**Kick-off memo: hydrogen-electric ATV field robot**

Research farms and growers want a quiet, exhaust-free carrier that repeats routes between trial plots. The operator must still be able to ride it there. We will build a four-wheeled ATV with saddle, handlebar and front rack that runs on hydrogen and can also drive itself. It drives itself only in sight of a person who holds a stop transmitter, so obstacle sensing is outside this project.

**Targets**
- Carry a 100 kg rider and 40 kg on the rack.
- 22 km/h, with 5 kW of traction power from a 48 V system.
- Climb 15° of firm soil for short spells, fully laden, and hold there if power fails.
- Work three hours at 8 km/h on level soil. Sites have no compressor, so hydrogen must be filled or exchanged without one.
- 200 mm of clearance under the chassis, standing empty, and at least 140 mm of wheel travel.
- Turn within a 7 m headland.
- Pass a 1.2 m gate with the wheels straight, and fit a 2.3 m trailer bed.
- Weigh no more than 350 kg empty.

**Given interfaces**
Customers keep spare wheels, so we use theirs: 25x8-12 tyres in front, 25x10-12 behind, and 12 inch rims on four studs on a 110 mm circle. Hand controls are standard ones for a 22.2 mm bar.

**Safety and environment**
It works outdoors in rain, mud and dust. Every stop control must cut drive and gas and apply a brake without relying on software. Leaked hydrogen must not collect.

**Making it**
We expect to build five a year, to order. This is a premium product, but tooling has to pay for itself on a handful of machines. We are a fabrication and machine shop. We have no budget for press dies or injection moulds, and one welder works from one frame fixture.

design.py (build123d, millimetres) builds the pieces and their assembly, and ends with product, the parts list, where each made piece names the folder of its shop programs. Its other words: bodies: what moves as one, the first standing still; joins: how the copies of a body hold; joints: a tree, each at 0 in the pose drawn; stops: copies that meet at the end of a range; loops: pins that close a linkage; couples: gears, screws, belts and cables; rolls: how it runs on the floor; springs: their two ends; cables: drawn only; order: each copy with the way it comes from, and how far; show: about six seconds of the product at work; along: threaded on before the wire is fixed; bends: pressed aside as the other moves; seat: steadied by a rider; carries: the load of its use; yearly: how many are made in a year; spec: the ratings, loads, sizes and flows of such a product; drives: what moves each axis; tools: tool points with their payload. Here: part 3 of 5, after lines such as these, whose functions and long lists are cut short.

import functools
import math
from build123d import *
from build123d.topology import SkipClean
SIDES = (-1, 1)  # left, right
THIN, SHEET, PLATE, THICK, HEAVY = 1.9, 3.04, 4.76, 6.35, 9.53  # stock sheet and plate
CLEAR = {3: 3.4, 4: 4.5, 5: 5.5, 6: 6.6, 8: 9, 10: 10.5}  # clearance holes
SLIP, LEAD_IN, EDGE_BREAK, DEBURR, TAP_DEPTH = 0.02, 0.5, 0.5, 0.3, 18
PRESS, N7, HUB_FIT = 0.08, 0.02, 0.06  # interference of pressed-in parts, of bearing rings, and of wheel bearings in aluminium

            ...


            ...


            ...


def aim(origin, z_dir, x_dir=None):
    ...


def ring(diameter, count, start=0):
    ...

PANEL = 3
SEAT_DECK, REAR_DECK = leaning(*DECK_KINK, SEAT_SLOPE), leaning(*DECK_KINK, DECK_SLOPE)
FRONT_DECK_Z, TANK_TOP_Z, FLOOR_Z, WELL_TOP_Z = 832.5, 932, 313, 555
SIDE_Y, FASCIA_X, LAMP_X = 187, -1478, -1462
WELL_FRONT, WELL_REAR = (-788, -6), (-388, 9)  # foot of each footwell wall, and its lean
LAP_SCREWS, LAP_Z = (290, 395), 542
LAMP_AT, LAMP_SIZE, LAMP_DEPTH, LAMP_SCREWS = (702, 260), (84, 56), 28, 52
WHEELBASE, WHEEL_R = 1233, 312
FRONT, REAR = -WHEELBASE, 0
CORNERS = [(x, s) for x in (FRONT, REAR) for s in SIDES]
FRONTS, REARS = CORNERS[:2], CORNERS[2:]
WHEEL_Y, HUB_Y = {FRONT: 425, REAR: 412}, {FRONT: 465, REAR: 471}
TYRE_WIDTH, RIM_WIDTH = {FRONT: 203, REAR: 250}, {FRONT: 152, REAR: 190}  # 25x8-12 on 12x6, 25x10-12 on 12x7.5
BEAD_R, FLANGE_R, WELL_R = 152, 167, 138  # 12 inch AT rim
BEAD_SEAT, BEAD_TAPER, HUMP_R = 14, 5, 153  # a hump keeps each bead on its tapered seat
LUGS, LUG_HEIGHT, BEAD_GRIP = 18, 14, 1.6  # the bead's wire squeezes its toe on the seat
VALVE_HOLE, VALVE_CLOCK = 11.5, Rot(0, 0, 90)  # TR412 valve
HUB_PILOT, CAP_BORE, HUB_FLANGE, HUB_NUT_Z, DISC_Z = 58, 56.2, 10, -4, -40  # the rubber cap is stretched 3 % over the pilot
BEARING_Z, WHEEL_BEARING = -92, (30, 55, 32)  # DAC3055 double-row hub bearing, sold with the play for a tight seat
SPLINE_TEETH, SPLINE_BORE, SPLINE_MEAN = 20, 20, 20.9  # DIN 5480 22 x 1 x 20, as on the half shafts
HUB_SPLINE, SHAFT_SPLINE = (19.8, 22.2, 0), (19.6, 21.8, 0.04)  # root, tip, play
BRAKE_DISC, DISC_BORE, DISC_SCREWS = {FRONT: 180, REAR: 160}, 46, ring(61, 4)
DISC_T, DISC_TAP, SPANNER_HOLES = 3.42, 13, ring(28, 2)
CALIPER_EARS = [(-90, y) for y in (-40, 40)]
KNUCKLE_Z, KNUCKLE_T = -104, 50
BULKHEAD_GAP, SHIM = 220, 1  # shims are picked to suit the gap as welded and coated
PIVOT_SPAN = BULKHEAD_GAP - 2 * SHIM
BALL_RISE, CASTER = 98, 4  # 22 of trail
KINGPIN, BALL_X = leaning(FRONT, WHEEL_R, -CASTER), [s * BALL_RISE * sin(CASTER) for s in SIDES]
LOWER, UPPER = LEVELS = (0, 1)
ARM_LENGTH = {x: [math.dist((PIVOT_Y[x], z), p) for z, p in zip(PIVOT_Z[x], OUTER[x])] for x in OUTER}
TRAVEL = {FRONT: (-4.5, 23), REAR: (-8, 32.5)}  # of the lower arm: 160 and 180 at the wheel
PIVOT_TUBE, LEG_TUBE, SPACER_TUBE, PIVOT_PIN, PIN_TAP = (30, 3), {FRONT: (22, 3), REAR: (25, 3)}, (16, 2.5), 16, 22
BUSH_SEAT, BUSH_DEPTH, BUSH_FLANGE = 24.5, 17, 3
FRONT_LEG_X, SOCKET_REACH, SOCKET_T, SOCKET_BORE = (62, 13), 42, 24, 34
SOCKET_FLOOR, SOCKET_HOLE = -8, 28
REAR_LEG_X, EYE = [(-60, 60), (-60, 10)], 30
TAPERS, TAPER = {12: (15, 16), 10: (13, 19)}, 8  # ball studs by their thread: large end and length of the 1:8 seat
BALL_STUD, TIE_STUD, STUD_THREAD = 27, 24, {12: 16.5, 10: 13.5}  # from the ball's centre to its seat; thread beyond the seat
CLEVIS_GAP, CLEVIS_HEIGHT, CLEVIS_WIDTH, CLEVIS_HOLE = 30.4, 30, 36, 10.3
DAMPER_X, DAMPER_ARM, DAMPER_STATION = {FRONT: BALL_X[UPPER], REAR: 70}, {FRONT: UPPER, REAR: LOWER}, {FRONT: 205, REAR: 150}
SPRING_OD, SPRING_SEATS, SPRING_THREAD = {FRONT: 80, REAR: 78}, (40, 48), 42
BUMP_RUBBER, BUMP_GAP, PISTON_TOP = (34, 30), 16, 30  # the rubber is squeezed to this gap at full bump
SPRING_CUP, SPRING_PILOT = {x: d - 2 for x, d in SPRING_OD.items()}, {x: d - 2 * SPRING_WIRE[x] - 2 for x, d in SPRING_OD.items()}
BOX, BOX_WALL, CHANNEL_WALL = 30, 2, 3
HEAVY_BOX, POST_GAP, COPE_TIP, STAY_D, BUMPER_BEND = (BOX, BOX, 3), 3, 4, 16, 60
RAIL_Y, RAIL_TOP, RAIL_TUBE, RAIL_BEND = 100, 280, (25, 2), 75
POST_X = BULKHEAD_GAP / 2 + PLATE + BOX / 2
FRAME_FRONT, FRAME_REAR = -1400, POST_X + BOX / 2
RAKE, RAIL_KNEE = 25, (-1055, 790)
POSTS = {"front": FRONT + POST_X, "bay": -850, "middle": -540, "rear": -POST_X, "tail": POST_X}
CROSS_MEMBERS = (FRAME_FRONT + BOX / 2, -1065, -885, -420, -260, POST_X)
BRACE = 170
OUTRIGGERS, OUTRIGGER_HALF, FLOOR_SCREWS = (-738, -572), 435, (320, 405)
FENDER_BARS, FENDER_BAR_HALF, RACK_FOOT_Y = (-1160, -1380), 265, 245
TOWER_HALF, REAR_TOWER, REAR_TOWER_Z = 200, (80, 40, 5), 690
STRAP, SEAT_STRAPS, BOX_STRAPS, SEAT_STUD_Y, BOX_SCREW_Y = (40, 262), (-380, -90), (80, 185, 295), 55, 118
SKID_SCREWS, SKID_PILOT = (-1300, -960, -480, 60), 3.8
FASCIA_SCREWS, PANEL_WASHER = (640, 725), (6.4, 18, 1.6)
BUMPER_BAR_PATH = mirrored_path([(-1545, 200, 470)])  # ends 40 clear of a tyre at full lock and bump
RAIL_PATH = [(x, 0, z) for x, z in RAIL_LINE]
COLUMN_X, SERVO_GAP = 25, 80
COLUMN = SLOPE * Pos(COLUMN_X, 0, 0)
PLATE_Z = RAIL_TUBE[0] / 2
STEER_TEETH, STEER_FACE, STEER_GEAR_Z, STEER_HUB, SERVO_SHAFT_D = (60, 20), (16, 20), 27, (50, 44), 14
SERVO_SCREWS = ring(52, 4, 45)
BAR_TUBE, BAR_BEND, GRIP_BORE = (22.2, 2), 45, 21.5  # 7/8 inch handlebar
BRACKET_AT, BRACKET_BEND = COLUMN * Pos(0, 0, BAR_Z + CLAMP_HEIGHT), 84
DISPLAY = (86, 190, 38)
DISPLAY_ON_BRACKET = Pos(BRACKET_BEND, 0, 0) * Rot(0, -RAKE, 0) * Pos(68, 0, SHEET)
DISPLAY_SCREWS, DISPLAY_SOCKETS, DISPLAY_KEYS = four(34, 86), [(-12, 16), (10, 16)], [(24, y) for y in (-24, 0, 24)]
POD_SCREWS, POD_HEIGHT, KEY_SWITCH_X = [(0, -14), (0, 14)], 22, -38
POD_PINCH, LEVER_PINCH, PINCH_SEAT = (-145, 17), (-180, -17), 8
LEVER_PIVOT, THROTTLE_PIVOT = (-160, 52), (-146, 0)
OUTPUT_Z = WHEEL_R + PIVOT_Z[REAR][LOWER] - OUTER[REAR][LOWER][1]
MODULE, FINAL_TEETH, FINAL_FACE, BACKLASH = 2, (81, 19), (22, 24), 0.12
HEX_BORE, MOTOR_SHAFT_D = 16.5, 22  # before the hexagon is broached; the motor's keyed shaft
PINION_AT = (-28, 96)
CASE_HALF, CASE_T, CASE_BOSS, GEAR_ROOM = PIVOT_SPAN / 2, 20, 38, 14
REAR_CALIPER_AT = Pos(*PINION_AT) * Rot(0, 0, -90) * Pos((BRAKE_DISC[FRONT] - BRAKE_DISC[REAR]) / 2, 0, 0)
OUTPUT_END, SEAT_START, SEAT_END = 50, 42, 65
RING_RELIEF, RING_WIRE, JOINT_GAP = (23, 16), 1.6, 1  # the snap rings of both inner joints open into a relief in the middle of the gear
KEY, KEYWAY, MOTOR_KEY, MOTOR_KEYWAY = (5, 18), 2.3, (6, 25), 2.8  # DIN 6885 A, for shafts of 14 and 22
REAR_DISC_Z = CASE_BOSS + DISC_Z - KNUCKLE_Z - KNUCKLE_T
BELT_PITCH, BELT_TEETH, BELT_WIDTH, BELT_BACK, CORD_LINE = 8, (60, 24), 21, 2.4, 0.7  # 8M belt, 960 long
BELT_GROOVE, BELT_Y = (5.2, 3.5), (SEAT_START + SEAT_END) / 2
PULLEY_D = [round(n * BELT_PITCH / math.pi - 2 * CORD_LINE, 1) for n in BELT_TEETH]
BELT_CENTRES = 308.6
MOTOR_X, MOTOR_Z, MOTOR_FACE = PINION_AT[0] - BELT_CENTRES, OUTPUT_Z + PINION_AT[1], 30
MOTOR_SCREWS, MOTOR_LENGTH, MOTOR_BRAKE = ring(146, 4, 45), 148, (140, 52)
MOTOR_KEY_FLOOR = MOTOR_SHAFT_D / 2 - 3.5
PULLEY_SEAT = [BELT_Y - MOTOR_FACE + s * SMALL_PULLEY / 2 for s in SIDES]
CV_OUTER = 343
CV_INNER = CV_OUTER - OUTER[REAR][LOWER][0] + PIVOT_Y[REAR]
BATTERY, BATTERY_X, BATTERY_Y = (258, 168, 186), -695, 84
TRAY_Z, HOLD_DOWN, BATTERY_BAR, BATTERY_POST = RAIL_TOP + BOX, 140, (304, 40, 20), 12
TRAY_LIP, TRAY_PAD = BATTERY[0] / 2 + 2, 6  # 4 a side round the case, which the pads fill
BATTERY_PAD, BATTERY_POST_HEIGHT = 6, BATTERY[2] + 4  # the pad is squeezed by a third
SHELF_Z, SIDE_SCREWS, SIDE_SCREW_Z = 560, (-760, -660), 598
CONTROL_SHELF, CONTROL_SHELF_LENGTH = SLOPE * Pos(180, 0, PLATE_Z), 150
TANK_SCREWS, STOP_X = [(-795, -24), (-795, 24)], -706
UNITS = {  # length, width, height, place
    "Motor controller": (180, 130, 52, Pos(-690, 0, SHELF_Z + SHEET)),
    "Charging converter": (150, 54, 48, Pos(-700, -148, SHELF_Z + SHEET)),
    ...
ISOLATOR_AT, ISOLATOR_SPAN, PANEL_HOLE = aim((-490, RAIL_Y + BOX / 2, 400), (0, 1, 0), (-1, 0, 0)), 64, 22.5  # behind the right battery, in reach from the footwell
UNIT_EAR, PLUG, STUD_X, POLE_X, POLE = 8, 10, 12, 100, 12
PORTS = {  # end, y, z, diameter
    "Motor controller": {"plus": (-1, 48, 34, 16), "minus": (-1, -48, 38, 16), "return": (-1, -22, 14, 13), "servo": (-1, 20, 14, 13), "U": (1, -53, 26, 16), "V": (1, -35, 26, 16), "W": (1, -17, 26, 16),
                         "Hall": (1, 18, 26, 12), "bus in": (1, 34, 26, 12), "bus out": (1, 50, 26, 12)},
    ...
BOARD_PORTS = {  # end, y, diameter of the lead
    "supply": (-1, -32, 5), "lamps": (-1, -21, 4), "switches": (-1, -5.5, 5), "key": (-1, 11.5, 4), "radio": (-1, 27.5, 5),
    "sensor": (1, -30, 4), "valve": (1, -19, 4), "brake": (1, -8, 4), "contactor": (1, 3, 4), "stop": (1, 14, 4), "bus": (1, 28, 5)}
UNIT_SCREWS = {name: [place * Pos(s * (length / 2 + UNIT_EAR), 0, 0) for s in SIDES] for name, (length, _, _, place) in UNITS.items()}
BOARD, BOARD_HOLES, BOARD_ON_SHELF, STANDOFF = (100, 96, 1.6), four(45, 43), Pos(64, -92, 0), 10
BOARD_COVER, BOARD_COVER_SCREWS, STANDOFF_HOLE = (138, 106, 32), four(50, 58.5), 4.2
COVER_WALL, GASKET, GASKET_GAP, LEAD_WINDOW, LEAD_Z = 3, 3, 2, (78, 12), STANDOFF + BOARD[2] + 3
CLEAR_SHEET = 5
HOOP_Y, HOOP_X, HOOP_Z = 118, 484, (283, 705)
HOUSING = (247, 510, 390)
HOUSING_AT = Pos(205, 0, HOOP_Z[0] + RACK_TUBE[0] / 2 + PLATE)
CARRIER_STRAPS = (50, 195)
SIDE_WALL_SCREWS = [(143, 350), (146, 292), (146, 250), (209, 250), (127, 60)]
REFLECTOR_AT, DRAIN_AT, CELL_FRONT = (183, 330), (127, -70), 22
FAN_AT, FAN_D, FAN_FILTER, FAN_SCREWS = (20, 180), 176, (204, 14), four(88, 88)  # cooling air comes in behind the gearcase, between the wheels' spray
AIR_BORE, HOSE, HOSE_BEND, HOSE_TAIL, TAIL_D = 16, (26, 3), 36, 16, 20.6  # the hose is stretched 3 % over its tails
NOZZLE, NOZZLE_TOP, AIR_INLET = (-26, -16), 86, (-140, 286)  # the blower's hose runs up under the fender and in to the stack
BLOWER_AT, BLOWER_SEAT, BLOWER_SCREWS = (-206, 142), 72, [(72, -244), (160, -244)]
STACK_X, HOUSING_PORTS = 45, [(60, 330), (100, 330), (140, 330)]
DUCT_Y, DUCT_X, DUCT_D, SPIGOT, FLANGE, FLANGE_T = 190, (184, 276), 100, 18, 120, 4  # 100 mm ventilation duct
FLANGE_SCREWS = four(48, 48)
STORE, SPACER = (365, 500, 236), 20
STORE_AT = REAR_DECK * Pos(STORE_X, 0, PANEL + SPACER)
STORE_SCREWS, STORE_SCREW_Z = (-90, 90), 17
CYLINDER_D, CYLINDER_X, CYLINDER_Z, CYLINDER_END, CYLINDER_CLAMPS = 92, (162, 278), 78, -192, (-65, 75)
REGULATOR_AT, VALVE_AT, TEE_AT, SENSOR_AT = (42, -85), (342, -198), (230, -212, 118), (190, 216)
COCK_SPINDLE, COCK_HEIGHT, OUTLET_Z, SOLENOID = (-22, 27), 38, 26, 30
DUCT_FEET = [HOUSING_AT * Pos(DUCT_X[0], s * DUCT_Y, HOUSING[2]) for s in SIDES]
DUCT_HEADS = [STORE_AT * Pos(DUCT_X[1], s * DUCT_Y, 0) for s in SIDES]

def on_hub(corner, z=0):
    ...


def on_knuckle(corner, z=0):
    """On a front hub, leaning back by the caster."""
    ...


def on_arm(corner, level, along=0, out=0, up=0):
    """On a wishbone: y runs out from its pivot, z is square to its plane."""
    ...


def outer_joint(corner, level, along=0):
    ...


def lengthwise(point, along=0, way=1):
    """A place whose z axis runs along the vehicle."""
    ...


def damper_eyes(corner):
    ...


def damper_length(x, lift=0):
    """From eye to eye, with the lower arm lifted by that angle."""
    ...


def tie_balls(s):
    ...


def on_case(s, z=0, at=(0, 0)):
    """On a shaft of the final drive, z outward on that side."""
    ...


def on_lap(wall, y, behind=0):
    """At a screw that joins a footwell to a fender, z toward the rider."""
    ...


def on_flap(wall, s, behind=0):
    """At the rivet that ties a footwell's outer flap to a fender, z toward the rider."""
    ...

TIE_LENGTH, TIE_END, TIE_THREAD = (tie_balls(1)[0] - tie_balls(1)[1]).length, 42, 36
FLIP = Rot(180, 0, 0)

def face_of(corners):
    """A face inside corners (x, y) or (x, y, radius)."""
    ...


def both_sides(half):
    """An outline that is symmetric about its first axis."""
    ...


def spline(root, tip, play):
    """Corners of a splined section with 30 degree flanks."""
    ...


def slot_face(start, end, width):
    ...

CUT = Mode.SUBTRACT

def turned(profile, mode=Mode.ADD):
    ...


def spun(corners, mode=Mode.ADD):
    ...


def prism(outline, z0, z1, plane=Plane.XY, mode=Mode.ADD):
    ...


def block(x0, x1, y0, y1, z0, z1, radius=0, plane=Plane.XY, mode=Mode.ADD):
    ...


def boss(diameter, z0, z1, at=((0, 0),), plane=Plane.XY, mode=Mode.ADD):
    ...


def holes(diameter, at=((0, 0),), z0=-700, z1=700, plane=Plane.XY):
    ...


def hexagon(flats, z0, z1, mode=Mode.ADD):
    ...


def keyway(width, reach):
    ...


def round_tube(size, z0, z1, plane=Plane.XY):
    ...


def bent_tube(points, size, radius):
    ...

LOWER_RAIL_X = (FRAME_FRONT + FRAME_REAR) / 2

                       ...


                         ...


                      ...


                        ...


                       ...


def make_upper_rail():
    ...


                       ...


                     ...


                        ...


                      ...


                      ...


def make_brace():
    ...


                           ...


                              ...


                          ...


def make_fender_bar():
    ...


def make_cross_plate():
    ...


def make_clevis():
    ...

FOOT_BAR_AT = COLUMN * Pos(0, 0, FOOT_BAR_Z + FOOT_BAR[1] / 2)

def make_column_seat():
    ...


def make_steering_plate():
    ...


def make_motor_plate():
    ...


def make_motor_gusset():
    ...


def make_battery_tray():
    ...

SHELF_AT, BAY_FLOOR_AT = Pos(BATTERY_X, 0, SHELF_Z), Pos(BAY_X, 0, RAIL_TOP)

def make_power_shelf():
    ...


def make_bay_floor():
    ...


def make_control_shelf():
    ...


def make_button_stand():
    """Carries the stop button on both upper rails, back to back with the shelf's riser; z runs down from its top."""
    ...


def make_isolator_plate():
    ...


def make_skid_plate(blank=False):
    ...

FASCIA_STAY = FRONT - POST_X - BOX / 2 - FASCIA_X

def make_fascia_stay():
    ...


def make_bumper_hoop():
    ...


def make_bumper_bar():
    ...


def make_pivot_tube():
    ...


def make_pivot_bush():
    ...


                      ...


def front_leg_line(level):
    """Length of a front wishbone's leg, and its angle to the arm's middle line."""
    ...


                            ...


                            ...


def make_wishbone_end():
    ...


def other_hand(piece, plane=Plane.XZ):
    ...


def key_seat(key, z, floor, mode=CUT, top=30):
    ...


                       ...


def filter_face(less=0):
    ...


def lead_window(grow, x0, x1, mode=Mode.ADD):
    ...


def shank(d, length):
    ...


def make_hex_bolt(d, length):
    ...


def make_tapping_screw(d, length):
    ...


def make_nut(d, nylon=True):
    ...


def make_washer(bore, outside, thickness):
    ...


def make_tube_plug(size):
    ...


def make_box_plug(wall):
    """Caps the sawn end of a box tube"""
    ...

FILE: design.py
def make_tyre(x):
    """The carcass, and six rows of lugs in a chevron."""
    half, rim, crown = TYRE_WIDTH[x] / 2, RIM_WIDTH[x] / 2, WHEEL_R - LUG_HEIGHT
    bead = [*((BEAD_R - BEAD_GRIP - k * tan(BEAD_TAPER), rim - k) for k in (BEAD_SEAT - 1, 6)), (BEAD_R + 3, rim), (FLANGE_R + 2, rim), (FLANGE_R + 6, rim + 12)]
    guard = [(FLANGE_R + 9, rim + 19), (FLANGE_R + 15, rim + 21), (FLANGE_R + 19, rim + 17)]  # a ring on the sidewall shields the flange
    outside = [*bead, *guard, (226, half + 4, 60), (crown - 20, half - 14, 36), (crown, 24, 100)]
    inside = [(180, rim - 10), (226, half - 7), (crown - 36, half - 19), (crown - 22, half - 34), (crown - 8, 24)]
    tread = [(232, half - 4), (250, half + 1), (WHEEL_R - 17, half - 5, 22), (WHEEL_R, 26, 100)]
    flipped = lambda line: [(p[0], -p[1], *p[2:]) for p in reversed(line)]
    root = [(crown - 30, half - 17), (crown - 18, half - 34), (crown - 4, 24)]
    cap = Solid.revolve(Plane.XZ.rotated((0, 0, -30)) * face_of([*tread, *flipped(tread), *flipped(root)[::-1], *root[::-1]]), 60, Axis.Z)
    lugs = []
    for s in SIDES:
        for outline in ([(-30, 0.06), (-4, 0.02), (22, 0.46), (-4, 0.54)], [(12, 0.64), (40, 0.58), (52, 1.1), (26, 1.1)], [(-32, 0.66), (-14, 0.63), (-6, 0.88), (-24, 0.88)]):
            knife = Solid.extrude(Plane.YZ * face_of([(a, s * b * half) for a, b in outline]), (WHEEL_R + 9, 0, 0))
            lugs.append((cap & knife).solid().rotate(Axis.Z, s * 90 / LUGS, transform=True))
    with BuildPart() as part, SkipClean():
        spun([*outside, *flipped(outside), *flipped(inside)[::-1], *inside[::-1]])
        add(part.part.fuse(*(lug.rotate(Axis.Z, 360 * k / LUGS, transform=True) for k in range(LUGS) for lug in lugs)), clean=False, mode=Mode.REPLACE)
    return part.part


def make_tyre_valve():
    with BuildPart() as part:
        turned([(0, -4), (16, -4, 1), (16, 0), (VALVE_HOLE, 0), (VALVE_HOLE, 2.2), (13.5, 2.6), (8, 18), (7.6, 18), (7.6, 21), (9.5, 21), (9.5, 31, 1), (0, 31)])
    return part.part


def damper_stroke(x):
    """Compression and extension from the ride height."""
    return damper_length(x) - damper_length(x, TRAVEL[x][1]), damper_length(x, TRAVEL[x][0]) - damper_length(x)


def damper_eye():
    boss(28, -15, 15, plane=Plane.YZ)


def make_damper_body(x):
    bump, droop = damper_stroke(x)
    end = damper_length(x) - SPRING_SEATS[1] - bump - BUMP_GAP
    with BuildPart() as part:
        damper_eye()
        turned([(0, 0), (22, 0), (22, 22), (SPRING_THREAD, 27), (SPRING_THREAD, 70), (40, 71), (40, end, 2), (0, end)])
        holes(32.2, z0=PISTON_TOP, z1=PISTON_TOP + 10.2 + bump + droop)
        holes(14.1, z0=PISTON_TOP)
        holes(10.1, plane=Plane.YZ)
    return part.part

def make_spring_nut(x):
    cup, pilot = SPRING_CUP[x], SPRING_PILOT[x]
    with BuildPart() as part:
        turned([(SPRING_THREAD, -8), (cup, -8, 2), (cup, 0), (pilot, 0), (pilot, 8), (SPRING_THREAD, 8)])
        holes(7, ring(cup, 6))
    return part.part


def make_lock_ring():
    """Jammed against the preload ring, it keeps the spring's setting."""
    with BuildPart() as part:
        turned([(SPRING_THREAD, -5), (56, -5, 1), (56, 0), (SPRING_THREAD, 0)])
        holes(6, ring(56, 6))
    return part.part


def make_damper_rod(x):
    piston, seat = PISTON_TOP + 0.1 + damper_stroke(x)[0] - damper_length(x), -SPRING_SEATS[1]
    with BuildPart() as part:
        damper_eye()
        turned([(0, piston), (32, piston), (32, piston + 10), (14, piston + 10), (14, seat), (41, seat), (41, seat - 6), (SPRING_PILOT[x], seat - 6, 1), (SPRING_PILOT[x], seat),
                (SPRING_CUP[x], seat), (SPRING_CUP[x], seat + 4), (22, seat + 12), (22, 0), (0, 0)])
        holes(10.1, plane=Plane.YZ)
    return part.part


def make_bump_rubber():
    d, length = BUMP_RUBBER
    with BuildPart() as part:
        turned([(14, -length), (d - 8, -length, 2), (d, -length / 2), (d, 0), (14, 0)])
    return part.part


def ball_cup(d):
    with Locations((0, 0, 0)):
        Sphere(d / 2 + 0.1, mode=CUT)
    turned([(0, 0), (4 * d, 1.1 * d), (0, 1.1 * d)], CUT)


def make_ball_joint_cup():
    """Its rubber boot is left off"""
    with BuildPart() as part:
        turned([(0, -16), (SOCKET_HOLE - 1, -16, 3), (SOCKET_HOLE - 1, SOCKET_FLOOR), (SOCKET_BORE + PRESS, SOCKET_FLOOR, 0.8), (SOCKET_BORE + PRESS, 9, 0.5), (0, 9)])
        ball_cup(24)
    return part.part


def make_ball_stud(ball, thread, height):
    """Its taper ends 1 short of the seat's far face, so that the nut draws it tight."""
    d, length = TAPERS[thread]
    small, end = height + length - 1, height + length + STUD_THREAD[thread]
    with BuildPart() as part:
        Sphere(ball / 2)
        turned([(0, 0), (ball / 2, 0), (ball / 2, ball / 2), (d, height - 4), (d, height), (d - (length - 1) / TAPER, small), (thread, small), (thread, end, 1), (0, end)])
    return part.part


def make_tie_rod_end():
    with BuildPart() as part:
        turned([(0, -13), (27, -13, 4), (27, 7, 0.5), (0, 7)])
        boss(14, 8, TIE_END, plane=Plane.YZ)
        boss(17, 22, TIE_END, plane=Plane.YZ)
        holes(10, z0=20, plane=Plane.YZ)
        ball_cup(19)
    return part.part


def make_caliper():
    """About the disc's axis; z = 0 is its mounting face."""
    near = REAR_DISC_Z - CASE_BOSS - DISC_T
    with BuildPart() as part:
        block(-112, -67, -27, 27, 0, 28, 10)
        prism(slot_face(*CALIPER_EARS, 20), 0, near - 0.5)
        boss(36, -16, 0, [(-82, 0)])
        holes(BRAKE_DISC[FRONT] + 4, z0=near - 0.5, z1=near + DISC_T + 0.5)
        holes(8, CALIPER_EARS)
    return part.part


def bell(stub, neck, splined, groove=None):
    with BuildPart() as part:
        Sphere(32)
        turned(stub)
        prism(spline(*SHAFT_SPLINE), neck - splined, neck)
        if groove:
            turned([(16.6, groove - RING_WIRE - 0.1), (24, groove - RING_WIRE - 0.1), (24, groove + 0.1), (16.6, groove + 0.1)], CUT)
        Sphere(25, mode=CUT)
        turned([(0, 0), (100, 19), (100, 40), (0, 40)], CUT)
        holes(10.1, z0=-30.1, z1=30.1, plane=Plane.YZ)
    return part.part


CV_ON_HUB = CV_OUTER - HUB_Y[REAR]


def make_outer_joint():
    neck, thread, tip = (CV_ON_HUB - z for z in (BEARING_Z, -20, 21))
    return bell([(0, tip), (16, tip, 1.5), (16, thread), (18, thread + 1), (18, neck), (37, neck), (37, -20), (0, -20)], neck, 45)


def make_inner_joint():
    """Its balls plunge 10 each way in straight tracks, which take up the tolerances of frame and wishbones; the tracks are left out"""
    neck = OUTPUT_END + JOINT_GAP - CV_INNER
    return bell([(0, neck), (29, neck), (29, -20), (0, -20)], neck, 48, RING_RELIEF[1] / 2 - CV_INNER)


def make_snap_ring():
    with BuildPart() as part:
        round_tube((SPLINE_BORE + RING_WIRE, RING_WIRE), -RING_WIRE, 0)
        block(0, SPLINE_BORE, -3, 3, -RING_WIRE, 0, mode=CUT)
    return part.part


def make_joint_cage():
    with BuildPart() as part:
        Sphere(24.8)
        block(-30, 30, -30, 30, -8, 8, mode=Mode.INTERSECT)
        boss(10, -30, 30, plane=Plane.YZ)
        Sphere(16.2, mode=CUT)
        holes(10.1, plane=Plane.XZ)
    return part.part


def make_half_shaft():
    half = ARM_LENGTH[REAR][LOWER] / 2
    boot = [(34, 0), (35.5, 8), (33, 13), (36, 20), (27, 27), (32, 35), (22, 42), (27, 50), (17, 57), (21, 64), (13, 71), (13, 80), (10, 80)]
    with BuildPart() as part:
        spun([(0, -half), *((r, z - half) for r, z in boot), *((r, half - z) for r, z in reversed(boot)), (0, half)])
        with Locations((0, 0, -half), (0, 0, half)):
            Sphere(32.4, mode=CUT)
            Sphere(16)
        boss(18, -half, half)
        boss(10, -23.5, 23.5, [(0, -half), (0, half)], Plane.XZ)
    return part.part


def make_small_pulley():
    """Its two flanges guide the belt."""
    (near, far), d, bore = PULLEY_SEAT, PULLEY_D[1], MOTOR_SHAFT_D + SLIP
    with BuildPart() as part:
        turned([(bore, near), (d + 8, near), (d + 8, near + 1.5), (d, near + 2.5), (d, far - 2.5), (d + 8, far - 1.5), (d + 8, far), (bore, far, LEAD_IN)])
        holes(BELT_GROOVE[0], ring(d - 2 * BELT_GROOVE[1] + BELT_GROOVE[0], BELT_TEETH[1]), near + 3, far - 3)
        keyway(MOTOR_KEY[0], MOTOR_SHAFT_D / 2 + MOTOR_KEYWAY)
    return part.part


def make_belt():
    """About the large pulley; the teeth that lie in the grooves are left out"""
    large, small = (d / 2 for d in PULLEY_D)
    lean = math.degrees(math.asin((large - small) / BELT_CENTRES))

    def loop(grow):
        radii = [large + grow, small + grow]
        ends = [[(x - r * sin(lean), s * r * cos(lean)) for s in SIDES] for x, r in zip((0, -BELT_CENTRES), radii)]
        with BuildLine() as line:
            ThreePointArc(ends[0][0], (radii[0], 0), ends[0][1])
            ThreePointArc(ends[1][0], (-BELT_CENTRES - radii[1], 0), ends[1][1])
            for a, b in zip(*ends):
                Line(a, b)
        return line.wire()

    band = Face(loop(BELT_BACK), [loop(0.02)])
    teeth = [(-large * sin(lean) - k * BELT_PITCH * cos(lean), s * (large * cos(lean) - k * BELT_PITCH * sin(lean))) for s in SIDES for k in range(3, 37)]
    with BuildPart() as part:
        prism(band, -BELT_WIDTH / 2, BELT_WIDTH / 2)
        boss(4.5, -BELT_WIDTH / 2, BELT_WIDTH / 2, teeth)
    return part.part


def make_motor():
    """z = 0 is the mounting face."""
    with BuildPart() as part:
        fins = [(d, z - k) for z in range(-16, 22 - MOTOR_LENGTH, -12) for d, k in ((204, 0), (188, 0), (188, 7), (204, 7))]
        turned([(0, 0), (204, 0, 3), *fins, (204, 10 - MOTOR_LENGTH), (150, -MOTOR_LENGTH), (0, -MOTOR_LENGTH)])
        block(-20, 20, -118, -85, -80, -20, 4)
        holes(8, MOTOR_SCREWS, -16)
        holes(28.2)
        holes(120.4, z0=26.8 - MOTOR_LENGTH, z1=-24.8)
    return part.part


def make_motor_rotor():
    """Its tail carries the brake's friction disc."""
    shoulder, end, tail = PULLEY_SEAT[0], PULLEY_SEAT[1] - 0.5, -MOTOR_LENGTH
    with BuildPart() as part:
        turned([(0, tail - 14), (115, tail - 14), (115, tail - 4), (28, tail - 4), (28, tail + 27), (120, tail + 27), (120, -25), (28, -25), (28, shoulder),
                (MOTOR_SHAFT_D, shoulder), (MOTOR_SHAFT_D, end, 0.5), (0, end)])
        key_seat(MOTOR_KEY, BELT_Y - MOTOR_FACE, MOTOR_KEY_FLOOR)
        holes(8, z0=end - 22)
    return part.part


def make_motor_brake():
    """Springs clamp the disc until the coil draws the armature off it."""
    d, length = MOTOR_BRAKE
    with BuildPart() as part:
        turned([(0, -length), (d, -length, 3), (d, 0), (30, 0), (30, -3.7), (118, -3.7), (118, -14.3), (0, -14.3)])
        block(-10, 10, -d / 2 - 8, 5 - d / 2, -42, -22, 3)
    return part.part


SERVO_SEAT = STEER_GEAR_Z - PLATE_Z - 2
SERVO_KEY = SERVO_SEAT + 9.5


def make_steering_servo():
    """From the flange down: torque sensor and clutch, gearhead, motor with its driver."""
    with BuildPart() as part:
        turned([(0, -90), (56, -90), (56, -40), (60, -40), (60, 0), (40, 0), (40, 3, 0.5), (0, 3)])
        block(-30, 30, -30, 30, -200, -90, 6)
        block(30, 44, -14, 14, -160, -130, 2)
        holes(5, SERVO_SCREWS, -10)
        holes(17.1, z0=-30)
        holes(30.2, z0=-30.1, z1=-19.9)
    return part.part


def make_servo_shaft():
    with BuildPart() as part:
        turned([(0, -30), (30, -30), (30, -20), (17, -20), (17, SERVO_SEAT), (14, SERVO_SEAT), (14, SERVO_SEAT + 19.5, 0.5), (0, SERVO_SEAT + 19.5)])
        key_seat(KEY, SERVO_KEY, 4)
        holes(5, z0=SERVO_SEAT + 4)
    return part.part


def make_battery():
    x, y, high = BATTERY[0] / 2, BATTERY[1] / 2, BATTERY[2]
    with BuildPart() as part:
        block(2 - x, x - 2, 2 - y, y - 2, 0, high - 22, 6)
        chamfer(part.edges().group_by(Axis.Z)[0], 2.5)
        block(-x, x, -y, y, high - 22, high, 8)
        boss(20, high, high + POLE, [(s * POLE_X, 0) for s in SIDES])
        block(-60, 60, -14, 14, high - 4, high, 8, mode=CUT)
    return part.part


def make_battery_pad():
    with BuildPart() as part:
        block(-110, 110, -BATTERY_BAR[1] / 2, BATTERY_BAR[1] / 2, -BATTERY_PAD, 0)
    return part.part


def make_tray_pad():
    with BuildPart() as part:
        block(-40, 40, -7.5, 7.5, 0, TRAY_PAD)
    return part.part


def make_auxiliary_fuse():
    with BuildPart() as part:
        block(-20, 20, -8, 8, 0, 27, 3)
        block(-14, 14, -6, 6, 27, 33, 2)
    return part.part


def make_isolator():
    with BuildPart() as part:
        turned([(0, -45), (46, -45, 3), (46, 0), (22, 0), (22, 18, 1), (12, 18), (12, 0), (0, 0)])
        boss(13, -57, -45, [(s * STUD_X, 0) for s in SIDES])
    return part.part


def make_isolator_key():
    with BuildPart() as part:
        boss(11.9, 0, 30)
        block(-24, 24, 26, 46, -4, 4, 6, Plane.XZ)
    return part.part


def make_charge_socket():
    with BuildPart() as part:
        turned([(0, -33), (22, -33, 1), (22, 0), (30, 0), (30, 3), (26, 3), (26, 14, 2), (0, 14)])
    return part.part


def make_unit(name):
    """A sealed electronic unit on a foot plate, with its plugs or studs."""
    length, width, high, _ = UNITS[name]
    x, y = length / 2, width / 2
    with BuildPart() as part:
        block(-x - 2 * UNIT_EAR, x + 2 * UNIT_EAR, -y, y, 0, 4, 4)
        if name == "Contactor":
            turned([(0, 0), (width, 0), (width, high - 10, 3), (0, high - 10)])
        elif name in ("Main fuse", "Precharger"):
            block(-x, x, -y, y, 4, high - 10, 4)
        elif name == "Stop receiver":
            block(-x, x, -y, y, 4, high, 4)
            boss(9, high, high + 80, [(-12, 0)])  # aerial
        elif name == "Brake actuator":
            block(-x, x, -y, y, 4, high / 2, 4)
            boss(60, 4, high, [(-25, 0)])
            boss(36, 4, high - 14, [(36, 0)])
        else:
            block(-x, x, -y, y, 4, high, 4)
            for k in range(-int(y // 10) + 1, int(y // 10)):
                block(14 - x, x - 14, 10 * k - 2.5, 10 * k + 2.5, high - 6, high, mode=CUT)
        for end, across, z, d in PORTS.get(name, {}).values():
            boss(d, end * (x - 2), end * (x + PLUG), [(across, z)], Plane.YZ)
        if name not in PORTS:
            boss(13, 0, high, [(s * STUD_X, 0) for s in SIDES])
        holes(CLEAR[5], [(s * (x + UNIT_EAR), 0) for s in SIDES])
    return part.part


def make_grip():
    with BuildPart() as part:
        ribs = [(d, z + k) for z in range(-112, -10, 10) for d, k in ((31, 0), (32.5, 2), (32.5, 7), (31, 9))]
        turned([(GRIP_BORE, -124), (44, -124), (44, -120), *ribs, (34, 4, 2), (0, 4), (0, 0), (GRIP_BORE, 0)])
    return part.part


def pinch(x, y):
    """The bore for the handlebar, its slit, and the hole of the screw across it."""
    holes(BAR_TUBE[0], plane=Plane.YZ)
    block(x - 20, x + 20, 0, 2 * y, -0.5, 0.5, mode=CUT)
    for d, z in ((5, -16), (CLEAR[5], 0), (9.5, PINCH_SEAT)):
        holes(d, [(x, y)], z)


def make_switch_pod():
    with BuildPart() as part:
        block(-28, 24, -26, 26, -164, -127, 16, Plane.YZ)
        for z in (-11, 0, 11):
            block(-155, -136, -31, -20, z - 4, z + 4, 2)
        pinch(*POD_PINCH)
    return part.part


def make_throttle_housing():
    with BuildPart() as part:
        block(-22, 30, -28, 22, -164, -127, 12, Plane.YZ)
        pinch(*POD_PINCH)
        holes(8.1, [THROTTLE_PIVOT], z1=-15)
        holes(12.2, [THROTTLE_PIVOT], -18.1, -14.9)
    return part.part


def make_throttle_lever():
    with BuildPart() as part:
        turned([(0, -30), (8, -30), (8, -18), (12, -18), (12, -15), (0, -15)])
        prism([(-8, 8, 6), (-8, -40, 10), (42, -58, 4), (46, -44, 4), (8, -30, 6), (8, 8, 6)], -36, -28.2)
    return part.part


def make_right_master_cylinder():
    x, y = LEVER_PIVOT
    with BuildPart() as part:
        block(-25, 30, -17, 17, -190, -170, 10, Plane.YZ)
        block(-232, -170, 28, 68, -12, 26, 6)
        block(-234, -168, 26, 70, 26, 31, 7)
        block(-172, x + 9, y - 9, y + 9, -9, 9, 8)
        block(-170, x + 10, y - 12, y + 12, -4.2, 4.2, mode=CUT)
        boss(6, -9, 9, [LEVER_PIVOT])
        pinch(*LEVER_PINCH)
    return part.part


def make_left_master_cylinder(): return other_hand(make_right_master_cylinder(), Plane.XY)


def make_brake_lever():
    with BuildPart() as part:
        prism([(-8, -8, 7), (30, -6, 20), (60, 20, 30), (160, 46), (158, 54), (54, 31, 30), (24, 10, 20), (-8, 8, 7)], -4, 4)
        with Locations((160, 50)):
            Sphere(8.5)
        holes(6.1)
    return part.part


def make_key_switch():
    with BuildPart() as part:
        turned([(0, -18), (16, -18, 0.6), (16, 0), (22, 0), (22, 4, 1), (0, 4)])
        block(-10, 10, 3, 24, -1.5, 1.5, 5, Plane.XZ)
    return part.part


def make_display():
    with BuildPart() as part:
        block(-25, 30, -49, 49, -12, 0, 2)
        boss(7, 0, 5, DISPLAY_KEYS)
        block(-15.5, 9.5, -37.5, 37.5, 0, 2, 2)
    return part.part


def make_display_socket():
    with BuildPart() as part:
        turned([(0, -12), (8, -12, 0.5), (8, 0), (12, 0), (12, 2, 0.5), (5.6, 2), (5.6, -8), (0, -8)])
    return part.part


def make_stop_button():
    with BuildPart() as part:
        spun([(0, -42), (11, -42), (11, 0), (15, 0), (15, 7), (10, 7), (10, 11), (19, 11), (19, 19, 5), (0, 22)])
    return part.part


def make_panel_nut(d, flats, high):
    with BuildPart() as part:
        hexagon(flats, 0, high)
        holes(d)
    return part.part


def make_headlamp():
    wide, high = LAMP_SIZE
    ends = (0, (high - wide) / 2), (0, (wide - high) / 2)
    with BuildPart() as part:
        prism(slot_face(*ends, high), -LAMP_DEPTH, 10)
        fillet(part.edges().group_by(Axis.Z)[-1], 5)
        prism(slot_face((0, -LAMP_SCREWS), (0, LAMP_SCREWS), 14), -9, 0)
        holes(4, [(0, s * LAMP_SCREWS) for s in SIDES])
    return part.part


def make_fuel_cell():
    """In its housing's coordinates: fan in front, stack above, and a bay for the blower at the left."""
    half, z0 = HOUSING[1] / 2, CLEAR_SHEET
    with BuildPart() as part:
        block(CELL_FRONT, 232, -half, half, z0, 365, 4)
        block(0, 250, -half, -152, BLOWER_SEAT, 215, mode=CUT)
        block(0, 250, -130, 225, 300, 365, mode=CUT)
        block(STACK_X, 210, -130, 225, 290, 345)
        for y in range(-115, 215, 22):
            block(STACK_X + 14, 215, y, y + 8, 320, 345, mode=CUT)
        for y in (-120, 55):
            block(y, y + 160, 40, 270, 226, 240, 10, Plane.YZ, CUT)
        fan, shroud = Plane(lengthwise((0, *FAN_AT))), FAN_FILTER[0] / 2 - 4
        block(-shroud, shroud, -shroud, shroud, CLEAR_SHEET, CELL_FRONT, 8, fan)
        holes(FAN_D, z0=0, z1=CELL_FRONT + 8, plane=fan)
        holes(4, FAN_SCREWS, 0, CELL_FRONT, fan)
        holes(20, [AIR_INLET], 0, CELL_FRONT + 14, Plane.YZ)
        holes(AIR_BORE, [AIR_INLET], 0, DRAIN_AT[0], Plane.YZ)
        block(DRAIN_AT[0] - 10, DRAIN_AT[0] + 10, AIR_INLET[0] - 9, DRAIN_AT[1] + 10, AIR_INLET[1] - 10, AIR_INLET[1] + 10, mode=CUT)
        holes(AIR_BORE, [DRAIN_AT], z0, AIR_INLET[1])
        for s in SIDES:  # the seam of its case
            block(0, 250, s * (half - 1), s * half, 236, 238, mode=CUT)
        holes(6, [(x, s * SEAT_STUD_Y) for x in CARRIER_STRAPS for s in SIDES], z1=z0 + 14)
        holes(5, BLOWER_SCREWS, BLOWER_SEAT - 12, BLOWER_SEAT)
        for s in SIDES:
            holes(6, SIDE_WALL_SCREWS, s * (half - 14), s * half, Plane.XZ)
    return part.part


BLOWER = HOUSING_AT * lengthwise((0, *BLOWER_AT))


def make_blower_motor():
    """It draws the air through itself from a bell that lies on the filter."""
    foot, mouth = BLOWER_SEAT - BLOWER_AT[1], HOUSING[0] - CLEAR_SHEET - 3
    with BuildPart() as part:
        turned([(0, 52), (62, 52, 2), (62, 120), (68, 120), (68, 175), (60, 175), (88, 205), (88, mouth, 8), (0, mouth)])
        block(-12, 12, foot, 0, 60, 172)
        block(-46, 30, foot, foot + 4, 60, 172)
        block(-24, 0, -40, 40, 104, 118, 3)  # a strap with two screws
        boss(8, -28, -24, [(s * 33, 111) for s in SIDES], Plane.YZ)
        turned([(0, 52), (30, 52), (30, 180), (64, 210), (64, mouth), (0, mouth)], CUT)
        holes(CLEAR[5], [(y - BLOWER_AT[0], x) for x, y in BLOWER_SCREWS], -foot - 5, plane=Plane.XZ)
    return part.part


def make_blower_head():
    with BuildPart() as part:
        spun([(0, -30), (44, -30, 3), (44, -26), (53, -26, 4), (53, -14), (52, -13), (53, -12), (53, -2, 4), (28, -2), (28, 52), (0, 52)])
        boss(24, -NOZZLE_TOP, 0, [NOZZLE], Plane.XZ)
        boss(30, -NOZZLE_TOP, -70, [NOZZLE], Plane.XZ)
        boss(TAIL_D, -NOZZLE_TOP - HOSE_TAIL, -NOZZLE_TOP, [NOZZLE], Plane.XZ)
        turned([(0, -25), (82, -25), (82, -6), (30, -6), (30, 52), (0, 52)], CUT)
        holes(AIR_BORE, [NOZZLE], z1=0, plane=Plane.XZ)
    return part.part


HOSE_ENDS = [Pos(NOZZLE[1], BLOWER_AT[0] + NOZZLE[0], BLOWER_AT[1] + NOZZLE_TOP), aim((NOZZLE[1], AIR_INLET[0] - 14, AIR_INLET[1]), (0, -1, 0), (1, 0, 0))]


def make_air_hose():
    start, end = (at.position for at in HOSE_ENDS)
    with BuildPart() as part:
        bent_tube([start, (start.X, start.Y, end.Z), end], HOSE, HOSE_BEND)
    return part.part


def make_air_elbow():
    """Its stem runs along z into the stack, its tail to the left."""
    with BuildPart() as part:
        block(-14, 14, -14, 14, NOZZLE[1] - 13, 0, 3)
        boss(20, 0, CELL_FRONT + 12)
        boss(TAIL_D, -14 - HOSE_TAIL, 0, [(0, NOZZLE[1])], Plane.YZ)
        holes(AIR_BORE, z0=NOZZLE[1] - 9)
        holes(AIR_BORE - 1, [(0, NOZZLE[1])], z1=0, plane=Plane.YZ)
    return part.part


def make_fan_filter():
    """Louvres shed the spray; the mat that lies behind them is left out"""
    half, deep = FAN_FILTER[0] / 2, FAN_FILTER[1]
    with BuildPart() as part:
        block(-half, half, -half, half, 0, deep, 8)
        block(-82, 82, -82, 82, 0, 7, 4, mode=CUT)
        for y in range(-76, 80, 12):
            prism([(y, 6), (y + 9, 6), (y + 2, deep), (y - 7, deep)], -78, 78, Plane.YZ, CUT)
        holes(CLEAR[4], FAN_SCREWS)
    return part.part


def make_air_filter():
    with BuildPart() as part:
        prism(filter_face(), CLEAR_SHEET, CLEAR_SHEET + 5)
        fillet(part.edges().group_by(Axis.Z)[-1], 3)
        prism(filter_face(12.4), -3, CLEAR_SHEET)
    return part.part


def make_reflector():
    with BuildPart() as part:
        block(-24, 24, -12, 12, 0, 6, 3)
        chamfer(part.edges().group_by(Axis.Z)[-1], 1.5)
    return part.part


def make_duct():
    """From the lower flange's face to the upper one's."""
    head = Plane(DUCT_FEET[0].inverse() * DUCT_HEADS[0]).offset(-FLANGE_T - 3)
    foot, cuff, ribs = Plane.XY.offset(FLANGE_T + 3), SPIGOT - 2, 22
    a, b = foot.offset(cuff), head.offset(-cuff)
    spine = Edge.make_bezier(a.origin, a.origin + a.z_dir * 45, b.origin - b.z_dir * 25, b.origin)
    stations = [(foot, 0), (a, 0), *((Plane(spine @ (k / ribs), x_dir=(0, 1, 0), z_dir=spine % (k / ribs) + Vector(0, 0, 2.5)), 5 * (k % 2)) for k in range(1, ribs)), (b, 0), (head, 0)]
    with BuildPart() as part:
        hoops = [[Wire.make_circle(DUCT_D / 2 + wall + rib, Plane(p.origin, x_dir=(0, 1, 0), z_dir=p.z_dir)) for p, rib in stations] for wall in (1.2, -PRESS / 2)]
        skins = [face for line in hoops for face in Shell.make_loft(line, ruled=True).faces()]
        add(Solid(Shell([*skins, *(Face(hoops[0][k], [hoops[1][k]]) for k in (0, -1))])), clean=False)
    return part.part


def make_hose_clamp(d):
    r = d / 2 + 0.7
    with BuildPart() as part:
        boss(2 * r, 0, 9)
        boss(8, -12, 12, [(-r - 3, 4.5)], Plane.XZ)
        holes(d)
    return part.part


def make_cylinder():
    r = CYLINDER_D / 2
    with BuildPart() as part:
        spun([(0, 3), (r - 16, 3), (r - 13, 0), (r, 0, 7), (r, 335, 30), (15, 362), (15, 372), (0, 372)])
    return part.part


def make_cylinder_valve():
    with BuildPart() as part:
        hexagon(24, 0, 24)
        turned([(0, 24), (10, 24), (10, 32), (34, 32, 2), (34, 44, 3), (0, 44)])
        boss(16, 0, OUTLET_Z, [(0, 12)], Plane.XZ)
        boss(12, -20, 0, [(0, 12)], Plane.XZ)  # relief device on the cylinder's side of the seat
        holes(10, [(0, 12)], OUTLET_Z - 10, OUTLET_Z, Plane.XZ)
    return part.part


def make_cylinder_clamp():
    with BuildPart() as part:
        boss(CYLINDER_D + 8, -11, 11, plane=Plane.XZ)
        hexagon(17, SHEET - CYLINDER_Z, 0)
        block(-5, 5, -11, 11, 0, CYLINDER_D / 2 + 18, 1)
        boss(9, -10, 10, [(0, CYLINDER_D / 2 + 11)], Plane.YZ)
        holes(CYLINDER_D, plane=Plane.XZ)
        holes(8, z1=SHEET - CYLINDER_Z + 18)
    return part.part


def make_regulator():
    with BuildPart() as part:
        block(-18, 18, -22, 22, 0, 32, 4)
        turned([(0, 32), (32, 32), (26, 48), (34, 48), (34, 66, 3), (0, 66)])
        boss(30, 22, 38, [(0, 18)], Plane.XZ)
        boss(26, -62, -22, [(0, 16)], Plane.XZ)
        boss(10, 18, 30, [(12, 22)], Plane.YZ)  # relief valve on the stack's side
        holes(4, [(0, s * 12) for s in SIDES], z1=10)
    return part.part


def make_hand_valve():
    """Gas comes in at its top and leaves to the right; the spindle lies across the vehicle."""
    y, z = COCK_SPINDLE
    with BuildPart() as part:
        block(-10, 10, y, -y, 0, COCK_HEIGHT, 3)
        holes(4, [(0, s * 12) for s in SIDES], z1=10)
        holes(8.1, [(0, z)], 0, -y, Plane.XZ)
        holes(14.1, [(0, z)], -7.1, 7.1, Plane.XZ)
    return part.part


def make_valve_lever():
    """Lifted upright, it shuts the gas off."""
    out = -COCK_SPINDLE[0] + 0.1
    with BuildPart() as part:
        turned([(0, -7), (14, -7), (14, 7), (8, 7), (8, out), (0, out)])
        prism(both_sides([(-52, 4, 3), (-20, 10, 20), (9, 10, 8)]), out, out + 8)
    return part.part


def make_cylinder_solenoid():
    with BuildPart() as part:
        block(-11, 11, -11, 11, 0, SOLENOID, 2)
        boss(24, 11, 42, [(0, 17)], Plane.YZ)
        shank(10, 8)
    return part.part


def make_thumb_screw():
    with BuildPart() as part:
        turned([(0, 0), (16, 0, 0.4), (16, 3.5, 0.4), (0, 3.5)])
        shank(4, 10)
    return part.part


def make_gas_tee():
    with BuildPart() as part:
        boss(11, -20, 20, plane=Plane.YZ)
        boss(10, 0, 20)
        boss(14, 10, 20)
        for s in SIDES:
            boss(14, s * 10, s * 20, plane=Plane.YZ)
    return part.part


def make_grommet():
    with BuildPart() as part:
        turned([(11, -3), (15, -3), (17.6, 0), (16, 0), (16, SHEET), (20, SHEET), (20, SHEET + 2, 1.5), (11, SHEET + 2, 0.8)])
    return part.part


def make_cover_gasket():
    x, y = BOARD_COVER[0] / 2 + 0.5, BOARD_COVER[1] / 2 + 0.5
    with BuildPart() as part:
        block(-x, x, -y, y, 0, GASKET, 6.5)
        block(5 - x, x - 5, 5 - y, y - 5, 0, GASKET, 1.5, mode=CUT)
    return part.part


def make_lead_seal(end):
    """It closes round the plugged leads; the split between its halves is left out"""
    x = BOARD_COVER[0] / 2
    with BuildPart() as part:
        lead_window(0.7, end * (x - 5), end * x)
        lead_window(2.5, end * x, end * (x + 2))
        for side, y, d in BOARD_PORTS.values():
            if side == end:
                holes(d, [(y, LEAD_Z - SHEET)], plane=Plane.YZ)
    return part.part


def make_gas_sensor():
    with BuildPart() as part:
        block(-20, 20, -14, 14, 0, 14, 3)
        boss(16, 14, 22)
    return part.part


# ================================================================ Assembly

ARMS = [(c, level) for c in CORNERS for level in LEVELS]
FRONT_ARMS, REAR_ARMS = ARMS[:4], ARMS[4:]
ACROSS = Rot(0, 0, 90)
UPRIGHT = Rot(90, 0, 0)  # a flat piece on edge, its y up and its z to the left
MESH = math.degrees(math.atan2(PINION_AT[1], PINION_AT[0]))
PINION = on_case(-1, 0, PINION_AT) * Rot(0, 0, MESH + 180 + 180 / FINAL_TEETH[1] + MESH * FINAL_TEETH[0] / FINAL_TEETH[1])
PINION_ENDS = [PINION, PINION * FLIP]
MOTOR = aim((MOTOR_X, MOTOR_FACE, MOTOR_Z), (0, 1, 0), (1, 0, 0))
BALL_STUDS = [Pos(outer_joint(c, level, BALL_X[level])) * Rot(0, CASTER, 0) * Rot(180 * level, 0, 0) for c, level in FRONT_ARMS]
TIE_STUDS = [Pos(tie_balls(s)[end]) * lean for end, lean in enumerate((Rot(0, RAKE, 0) * FLIP, Rot(0, CASTER, 0))) for s in SIDES]
SERVO = COLUMN * Pos(SERVO_GAP, 0, PLATE_Z)
SERVO_SHAFT = SERVO * Rot(0, 0, 180 / STEER_TEETH[1])
CALIPERS = [*(on_knuckle(c, KNUCKLE_Z + KNUCKLE_T) for c in FRONTS), on_case(-1, CASE_BOSS) * REAR_CALIPER_AT]
DISCS = [*(on_hub(c, DISC_Z - DISC_T) for c in FRONTS), PINION * Pos(0, 0, REAR_DISC_Z - DISC_T)]
ON_FLOOR = [Pos(OUTRIGGERS[0], s * y, FLOOR_Z) for s in SIDES for y in FLOOR_SCREWS]
ON_SIDES = [aim((x, s * (SIDE_Y + PANEL), SIDE_SCREW_Z), (0, s, 0)) for s in SIDES for x in SIDE_SCREWS]
ON_TANK = [Pos(*p, TANK_TOP_Z + PANEL) for p in TANK_SCREWS]
ON_FASCIA = [lengthwise((FASCIA_X - PANEL, s * RAIL_Y, z), way=-1) for s in SIDES for z in FASCIA_SCREWS]
ON_HOUSING = [HOUSING_AT * aim((x, s * (HOUSING[1] / 2 + CLEAR_SHEET), z), (0, s, 0)) for s in SIDES for x, z in SIDE_WALL_SCREWS]
ON_STORE = [STORE_AT * lengthwise((x, y, STORE_SCREW_Z), way=e) for e, x in zip(SIDES, (0, STORE[0])) for y in STORE_SCREWS]
ON_WASHER = Pos(0, 0, PANEL_WASHER[2])
LAPS = [on_lap(wall, s * y) for wall in (WELL_FRONT, WELL_REAR) for s in SIDES for y in LAP_SCREWS]
FLAPS = [on_flap(wall, s) for wall in (WELL_FRONT, WELL_REAR) for s in SIDES]
LAMPS = [Pos(LAMP_X, s * LAMP_AT[1], LAMP_AT[0]) * Rot(0, -90, 0) for s in SIDES]
CYLINDERS = [STORE_AT * aim((x, CYLINDER_END, CYLINDER_Z), (0, 1, 0), (1, 0, 0)) for x in CYLINDER_X]
SOLENOIDS = [STORE_AT * Pos(x, CYLINDER_END + 384, CYLINDER_Z + OUTLET_Z) * Rot(0, 0, 180) for x in CYLINDER_X]
COCK = STORE_AT * Pos(*VALVE_AT, SHEET + COCK_SPINDLE[1]) * UPRIGHT
DUCT_FLANGES = [*DUCT_FEET, *(head * FLIP for head in DUCT_HEADS)]
FAN_FILTER_AT = HOUSING_AT * aim((0, *FAN_AT), (-1, 0, 0), (0, -1, 0))
CARRIER_Z = (HOOP_Z[0] - 1, HOOP_Z[1])
BOARD_AT = CONTROL_SHELF * BOARD_ON_SHELF


def behind(place, thickness):
    """On the far face of a sheet, z away from it."""
    return place * Pos(0, 0, -thickness) * FLIP


CLINCHED = {  # thread: (sheet, place) of each nut
    4: [*(("Control shelf-1", behind(BOARD_AT * Pos(*p), 0)) for p in BOARD_COVER_SCREWS), *(("Display bracket-1", behind(BRACKET_AT * Pos(*p), 0)) for p in POD_SCREWS),
        *(("Box floor-1", behind(at, CLEAR_SHEET + SHEET)) for at in ON_STORE), *(("Box floor-1", behind(at * Pos(*p), SHEET)) for at in DUCT_FLANGES[2:] for p in FLANGE_SCREWS)],
    5: [(sheet, behind(at, SHEET)) for sheet, places in zip(["Power shelf-1"] * 4 + ["Bay floor-1"] * 2 + ["Control shelf-1"] * 2 + ["Power shelf-1"], UNIT_SCREWS.values()) for at in places],
    6: [*(("Power shelf-1", behind(at, PANEL + SHEET)) for at in ON_SIDES), *(("Control shelf-1", behind(at, PANEL + SHEET)) for at in ON_TANK),
        *((f"Cross plate-{k}", behind(REAR_DECK * Pos(x, s * BOX_SCREW_Y), PLATE)) for k, x in enumerate(BOX_STRAPS, 3) for s in SIDES)]}
KEY_SWITCH_AT = BRACKET_AT * Pos(KEY_SWITCH_X, 0, SHEET + POD_HEIGHT)
SOCKETS = [BRACKET_AT * DISPLAY_ON_BRACKET * Pos(x, -DISPLAY[1] / 2, z) * UPRIGHT for x, z in DISPLAY_SOCKETS]
BATTERY_BAR_AT = Pos(BATTERY_X, 0, TRAY_Z + THIN + BATTERY_POST_HEIGHT)
ISOLATOR, CHARGE_SOCKET = ISOLATOR_AT * Pos(0, ISOLATOR_SPAN / 2), ISOLATOR_AT * Pos(0, -ISOLATOR_SPAN / 2, SHEET)
FUSE_AT = BATTERY_BAR_AT * Pos(62, 0, CHANNEL_WALL)


def on_ball(corner, level):
    """At a ball joint, z toward its stud."""
    return on_arm(corner, level, BALL_X[level], ARM_LENGTH[FRONT][level]) * Rot(180 * level, 0, 0)


def on_front_leg(corner, level, s):
    length, angle = front_leg_line(level)
    return on_arm(corner, level, BALL_X[level]) * aim((s * FRONT_LEG_X[0], 0, 0), (-s * sin(angle), cos(angle), 0), (s * cos(angle), sin(angle), 0))


def on_half_shaft(s, z=0):
    inner, outer = Vector(0, s * CV_INNER, OUTPUT_Z), Vector(0, s * CV_OUTER, WHEEL_R)
    return aim((inner + outer) / 2, outer - inner, (1, 0, 0)) * Pos(0, 0, z)

def on_gusset(corner, up=0):
    x = corner[0]
    return on_arm(corner, DAMPER_ARM[x], 0, DAMPER_STATION[x], LEG_TUBE[x][0] / 2 + up)


def tube_ends(path, place=Pos()):
    return [place * aim(a, Vector(a) - b) for a, b in ((path[0], path[1]), (path[-1], path[-2]))]


if __name__ == "__main__":
    one = functools.cache(lambda make, *sizes: make(*sizes))
    assembly = Compound(children=[
        *[Pos(LOWER_RAIL_X, s * RAIL_Y, RAIL_TOP - BOX / 2) * FLIP * one(make_lower_rail) for s in SIDES],  # Lower rail
        *[Pos(x, 0, RAIL_TOP - BOX / 2) * ACROSS * one(make_cross_member) for x in CROSS_MEMBERS],  # Cross member
        *[Pos(x, 0, RAIL_TOP + BOX / 2) * ACROSS * one(make_outrigger) for x in OUTRIGGERS],  # Outrigger
        *[Pos(FRONT + e * POST_X, s * RAIL_Y, RAIL_TOP) * one(make_front_post) for e in SIDES for s in SIDES],  # Front post
        *[Pos(POSTS["bay"], s * RAIL_Y, RAIL_TOP) * one(make_bay_post) for s in SIDES],  # Bay post
        *[Pos(POSTS["middle"], s * RAIL_Y, RAIL_TOP) * one(make_middle_post) for s in SIDES],  # Middle post
        *[Pos(POSTS["rear"], s * RAIL_Y, RAIL_TOP) * one(make_rear_post) for s in SIDES],  # Rear post
        *[Pos(POSTS["tail"], s * RAIL_Y, RAIL_TOP) * one(make_tail_post) for s in SIDES],  # Tail post
        *[Pos(0, s * RAIL_Y, 0) * one(make_upper_rail) for s in SIDES],  # Upper rail
        *[aim((x + e * (POST_X + BOX / 2 + BRACE / 2), s * RAIL_Y, RAIL_TOP + BRACE / 2), (-e, 0, 1), (-e, 0, -1)) * one(make_brace) for x, e in ((FRONT, 1), (REAR, -1)) for s in SIDES],  # Brace
        lengthwise((FRONT - BULKHEAD_GAP / 2 - PLATE, 0, 0)) * make_front_bulkhead(),  # Front bulkhead-1
        lengthwise((FRONT + BULKHEAD_GAP / 2, 0, 0)) * make_steering_bulkhead(),  # Steering bulkhead-1
        *[lengthwise((REAR + e * (BULKHEAD_GAP + PLATE) / 2 - PLATE / 2, 0, 0)) * one(make_rear_bulkhead) for e in SIDES],  # Rear bulkhead
        Pos(FRONT + DAMPER_X[FRONT], 0, FRONT_DECK_Z - BOX / 2) * ACROSS * make_front_tower(),  # Front tower-1
        Pos(POST_X - BOX / 2 - REAR_TOWER[0] / 2, 0, REAR_TOWER_Z) * ACROSS * make_rear_tower(),  # Rear tower-1
        *[Pos(damper_eyes(c)[0]) * FLIP * Pos(0, 0, -CLEVIS_HEIGHT) * one(make_clevis) for c in CORNERS],  # Clevis
        *[Pos(DAMPER_X[c[0]], 0, 0) * on_gusset(c, SHEET) * one(make_clevis) for c in CORNERS],  # Clevis
        *[Pos(x, 0, FRONT_DECK_Z) * ACROSS * FLIP * one(make_fender_bar) for x in FENDER_BARS],  # Fender bar
        *[deck_at * Pos(x, 0, -PLATE) * one(make_cross_plate) for deck_at, places in ((SEAT_DECK, SEAT_STRAPS), (REAR_DECK, BOX_STRAPS), (HOUSING_AT, CARRIER_STRAPS)) for x in places],  # Cross plate
        FOOT_BAR_AT * make_column_seat(),  # Column seat-1
        COLUMN * Pos(0, 0, PLATE_Z) * make_steering_plate(),  # Steering plate-1
        Pos(MOTOR_X, MOTOR_FACE + THICK, MOTOR_Z) * UPRIGHT * make_motor_plate(),  # Motor plate-1
        *[lengthwise((x, MOTOR_FACE + THICK, RAIL_TOP)) * one(make_motor_gusset) for x in CROSS_MEMBERS[3:5]],  # Motor gusset
        Pos(BATTERY_X, 0, TRAY_Z) * make_battery_tray(),  # Battery tray-1
        SHELF_AT * make_power_shelf(),  # Power shelf-1
        BAY_FLOOR_AT * make_bay_floor(),  # Bay floor-1
        CONTROL_SHELF * make_control_shelf(),  # Control shelf-1
        Pos(0, 0, TANK_TOP_Z) * FLIP * make_button_stand(),  # Button stand-1
        ISOLATOR_AT * make_isolator_plate(),  # Isolator plate-1
        *[lengthwise((FASCIA_X + FASCIA_STAY, s * RAIL_Y, z), way=-1) * one(make_fascia_stay) for s in SIDES for z in FASCIA_SCREWS],  # Fascia stay
        *[lengthwise((FRAME_REAR, 0, z)) * one(make_tail_plate) for z in CARRIER_Z],  # Tail plate
        make_bumper_hoop(),  # Bumper hoop-1
        make_bumper_bar(),  # Bumper bar-1
        *[end * one(make_tube_plug, RAIL_TUBE) for end in [*tube_ends(BUMPER_BAR_PATH), *(e for s in SIDES for e in tube_ends(RAIL_PATH, Pos(0, s * RAIL_Y, 0)))]],  # Frame plug
        *[lengthwise((FRAME_FRONT, s * RAIL_Y, RAIL_TOP - BOX / 2), way=-1) * one(make_box_plug, BOX_WALL) for s in SIDES],  # Rail plug
        *[aim((x, s * OUTRIGGER_HALF, RAIL_TOP + BOX / 2), (0, s, 0), (1, 0, 0)) * one(make_box_plug, HEAVY_BOX[2]) for x in OUTRIGGERS for s in SIDES],  # Outrigger plug
        Pos(0, 0, RAIL_TOP - BOX - SHEET) * make_skid_plate(),  # Skid plate-1
        *[Pos(x, s * RAIL_Y, RAIL_TOP - BOX - SHEET) * FLIP * make_tapping_screw(4.8, 13) for x in SKID_SCREWS for s in SIDES],  # Skid screw

        *[lengthwise(on_arm(*arm).position) * one(make_pivot_tube) for arm in ARMS],  # Pivot tube
        *[lengthwise(on_arm(*arm).position, e * (PIVOT_SPAN / 2 - BUSH_FLANGE), e) * one(make_pivot_bush) for arm in ARMS for e in SIDES],  # Pivot bush
        *[lengthwise(outer_joint(c, level, x), -e * (EYE / 2 + BUSH_FLANGE), e) * one(make_pivot_bush) for c, level in REAR_ARMS for e, x in zip(SIDES, REAR_LEG_X[level])],  # Pivot bush
        *[lengthwise(on_arm(*arm).position) * one(make_pivot_pin) for arm in ARMS],  # Pivot pin
        *[lengthwise(on_arm(*arm).position, e * PIVOT_SPAN / 2, e) * make_washer(CLEAR[10], PIVOT_TUBE[0], SHIM) for arm in ARMS for e in SIDES],  # Pivot shim
        *[lengthwise(on_arm(*arm).position, e * (BULKHEAD_GAP / 2 + PLATE), e) * make_hex_bolt(10, 20) for arm in ARMS for e in SIDES],  # Pivot bolt
        *[on_front_leg(c, LOWER, s) * one(make_front_lower_leg) for c in FRONTS for s in SIDES],  # Front lower leg
        *[on_front_leg(c, UPPER, s) * one(make_front_upper_leg) for c in FRONTS for s in SIDES],  # Front upper leg
        *[on_arm(c, level, BALL_X[level], ARM_LENGTH[FRONT][level]) * Rot(0, 180 * level, 0) * one(make_wishbone_end) for c, level in FRONT_ARMS],  # Wishbone end
        *[on_ball(*arm) * one(make_ball_joint_cup) for arm in FRONT_ARMS],  # Ball joint cup
        *[at * one(make_ball_stud, 24, 12, BALL_STUD) for at in BALL_STUDS],  # Ball joint stud
        *[at * Pos(0, 0, BALL_STUD + TAPERS[12][1]) * make_nut(12) for at in BALL_STUDS],  # Ball joint nut
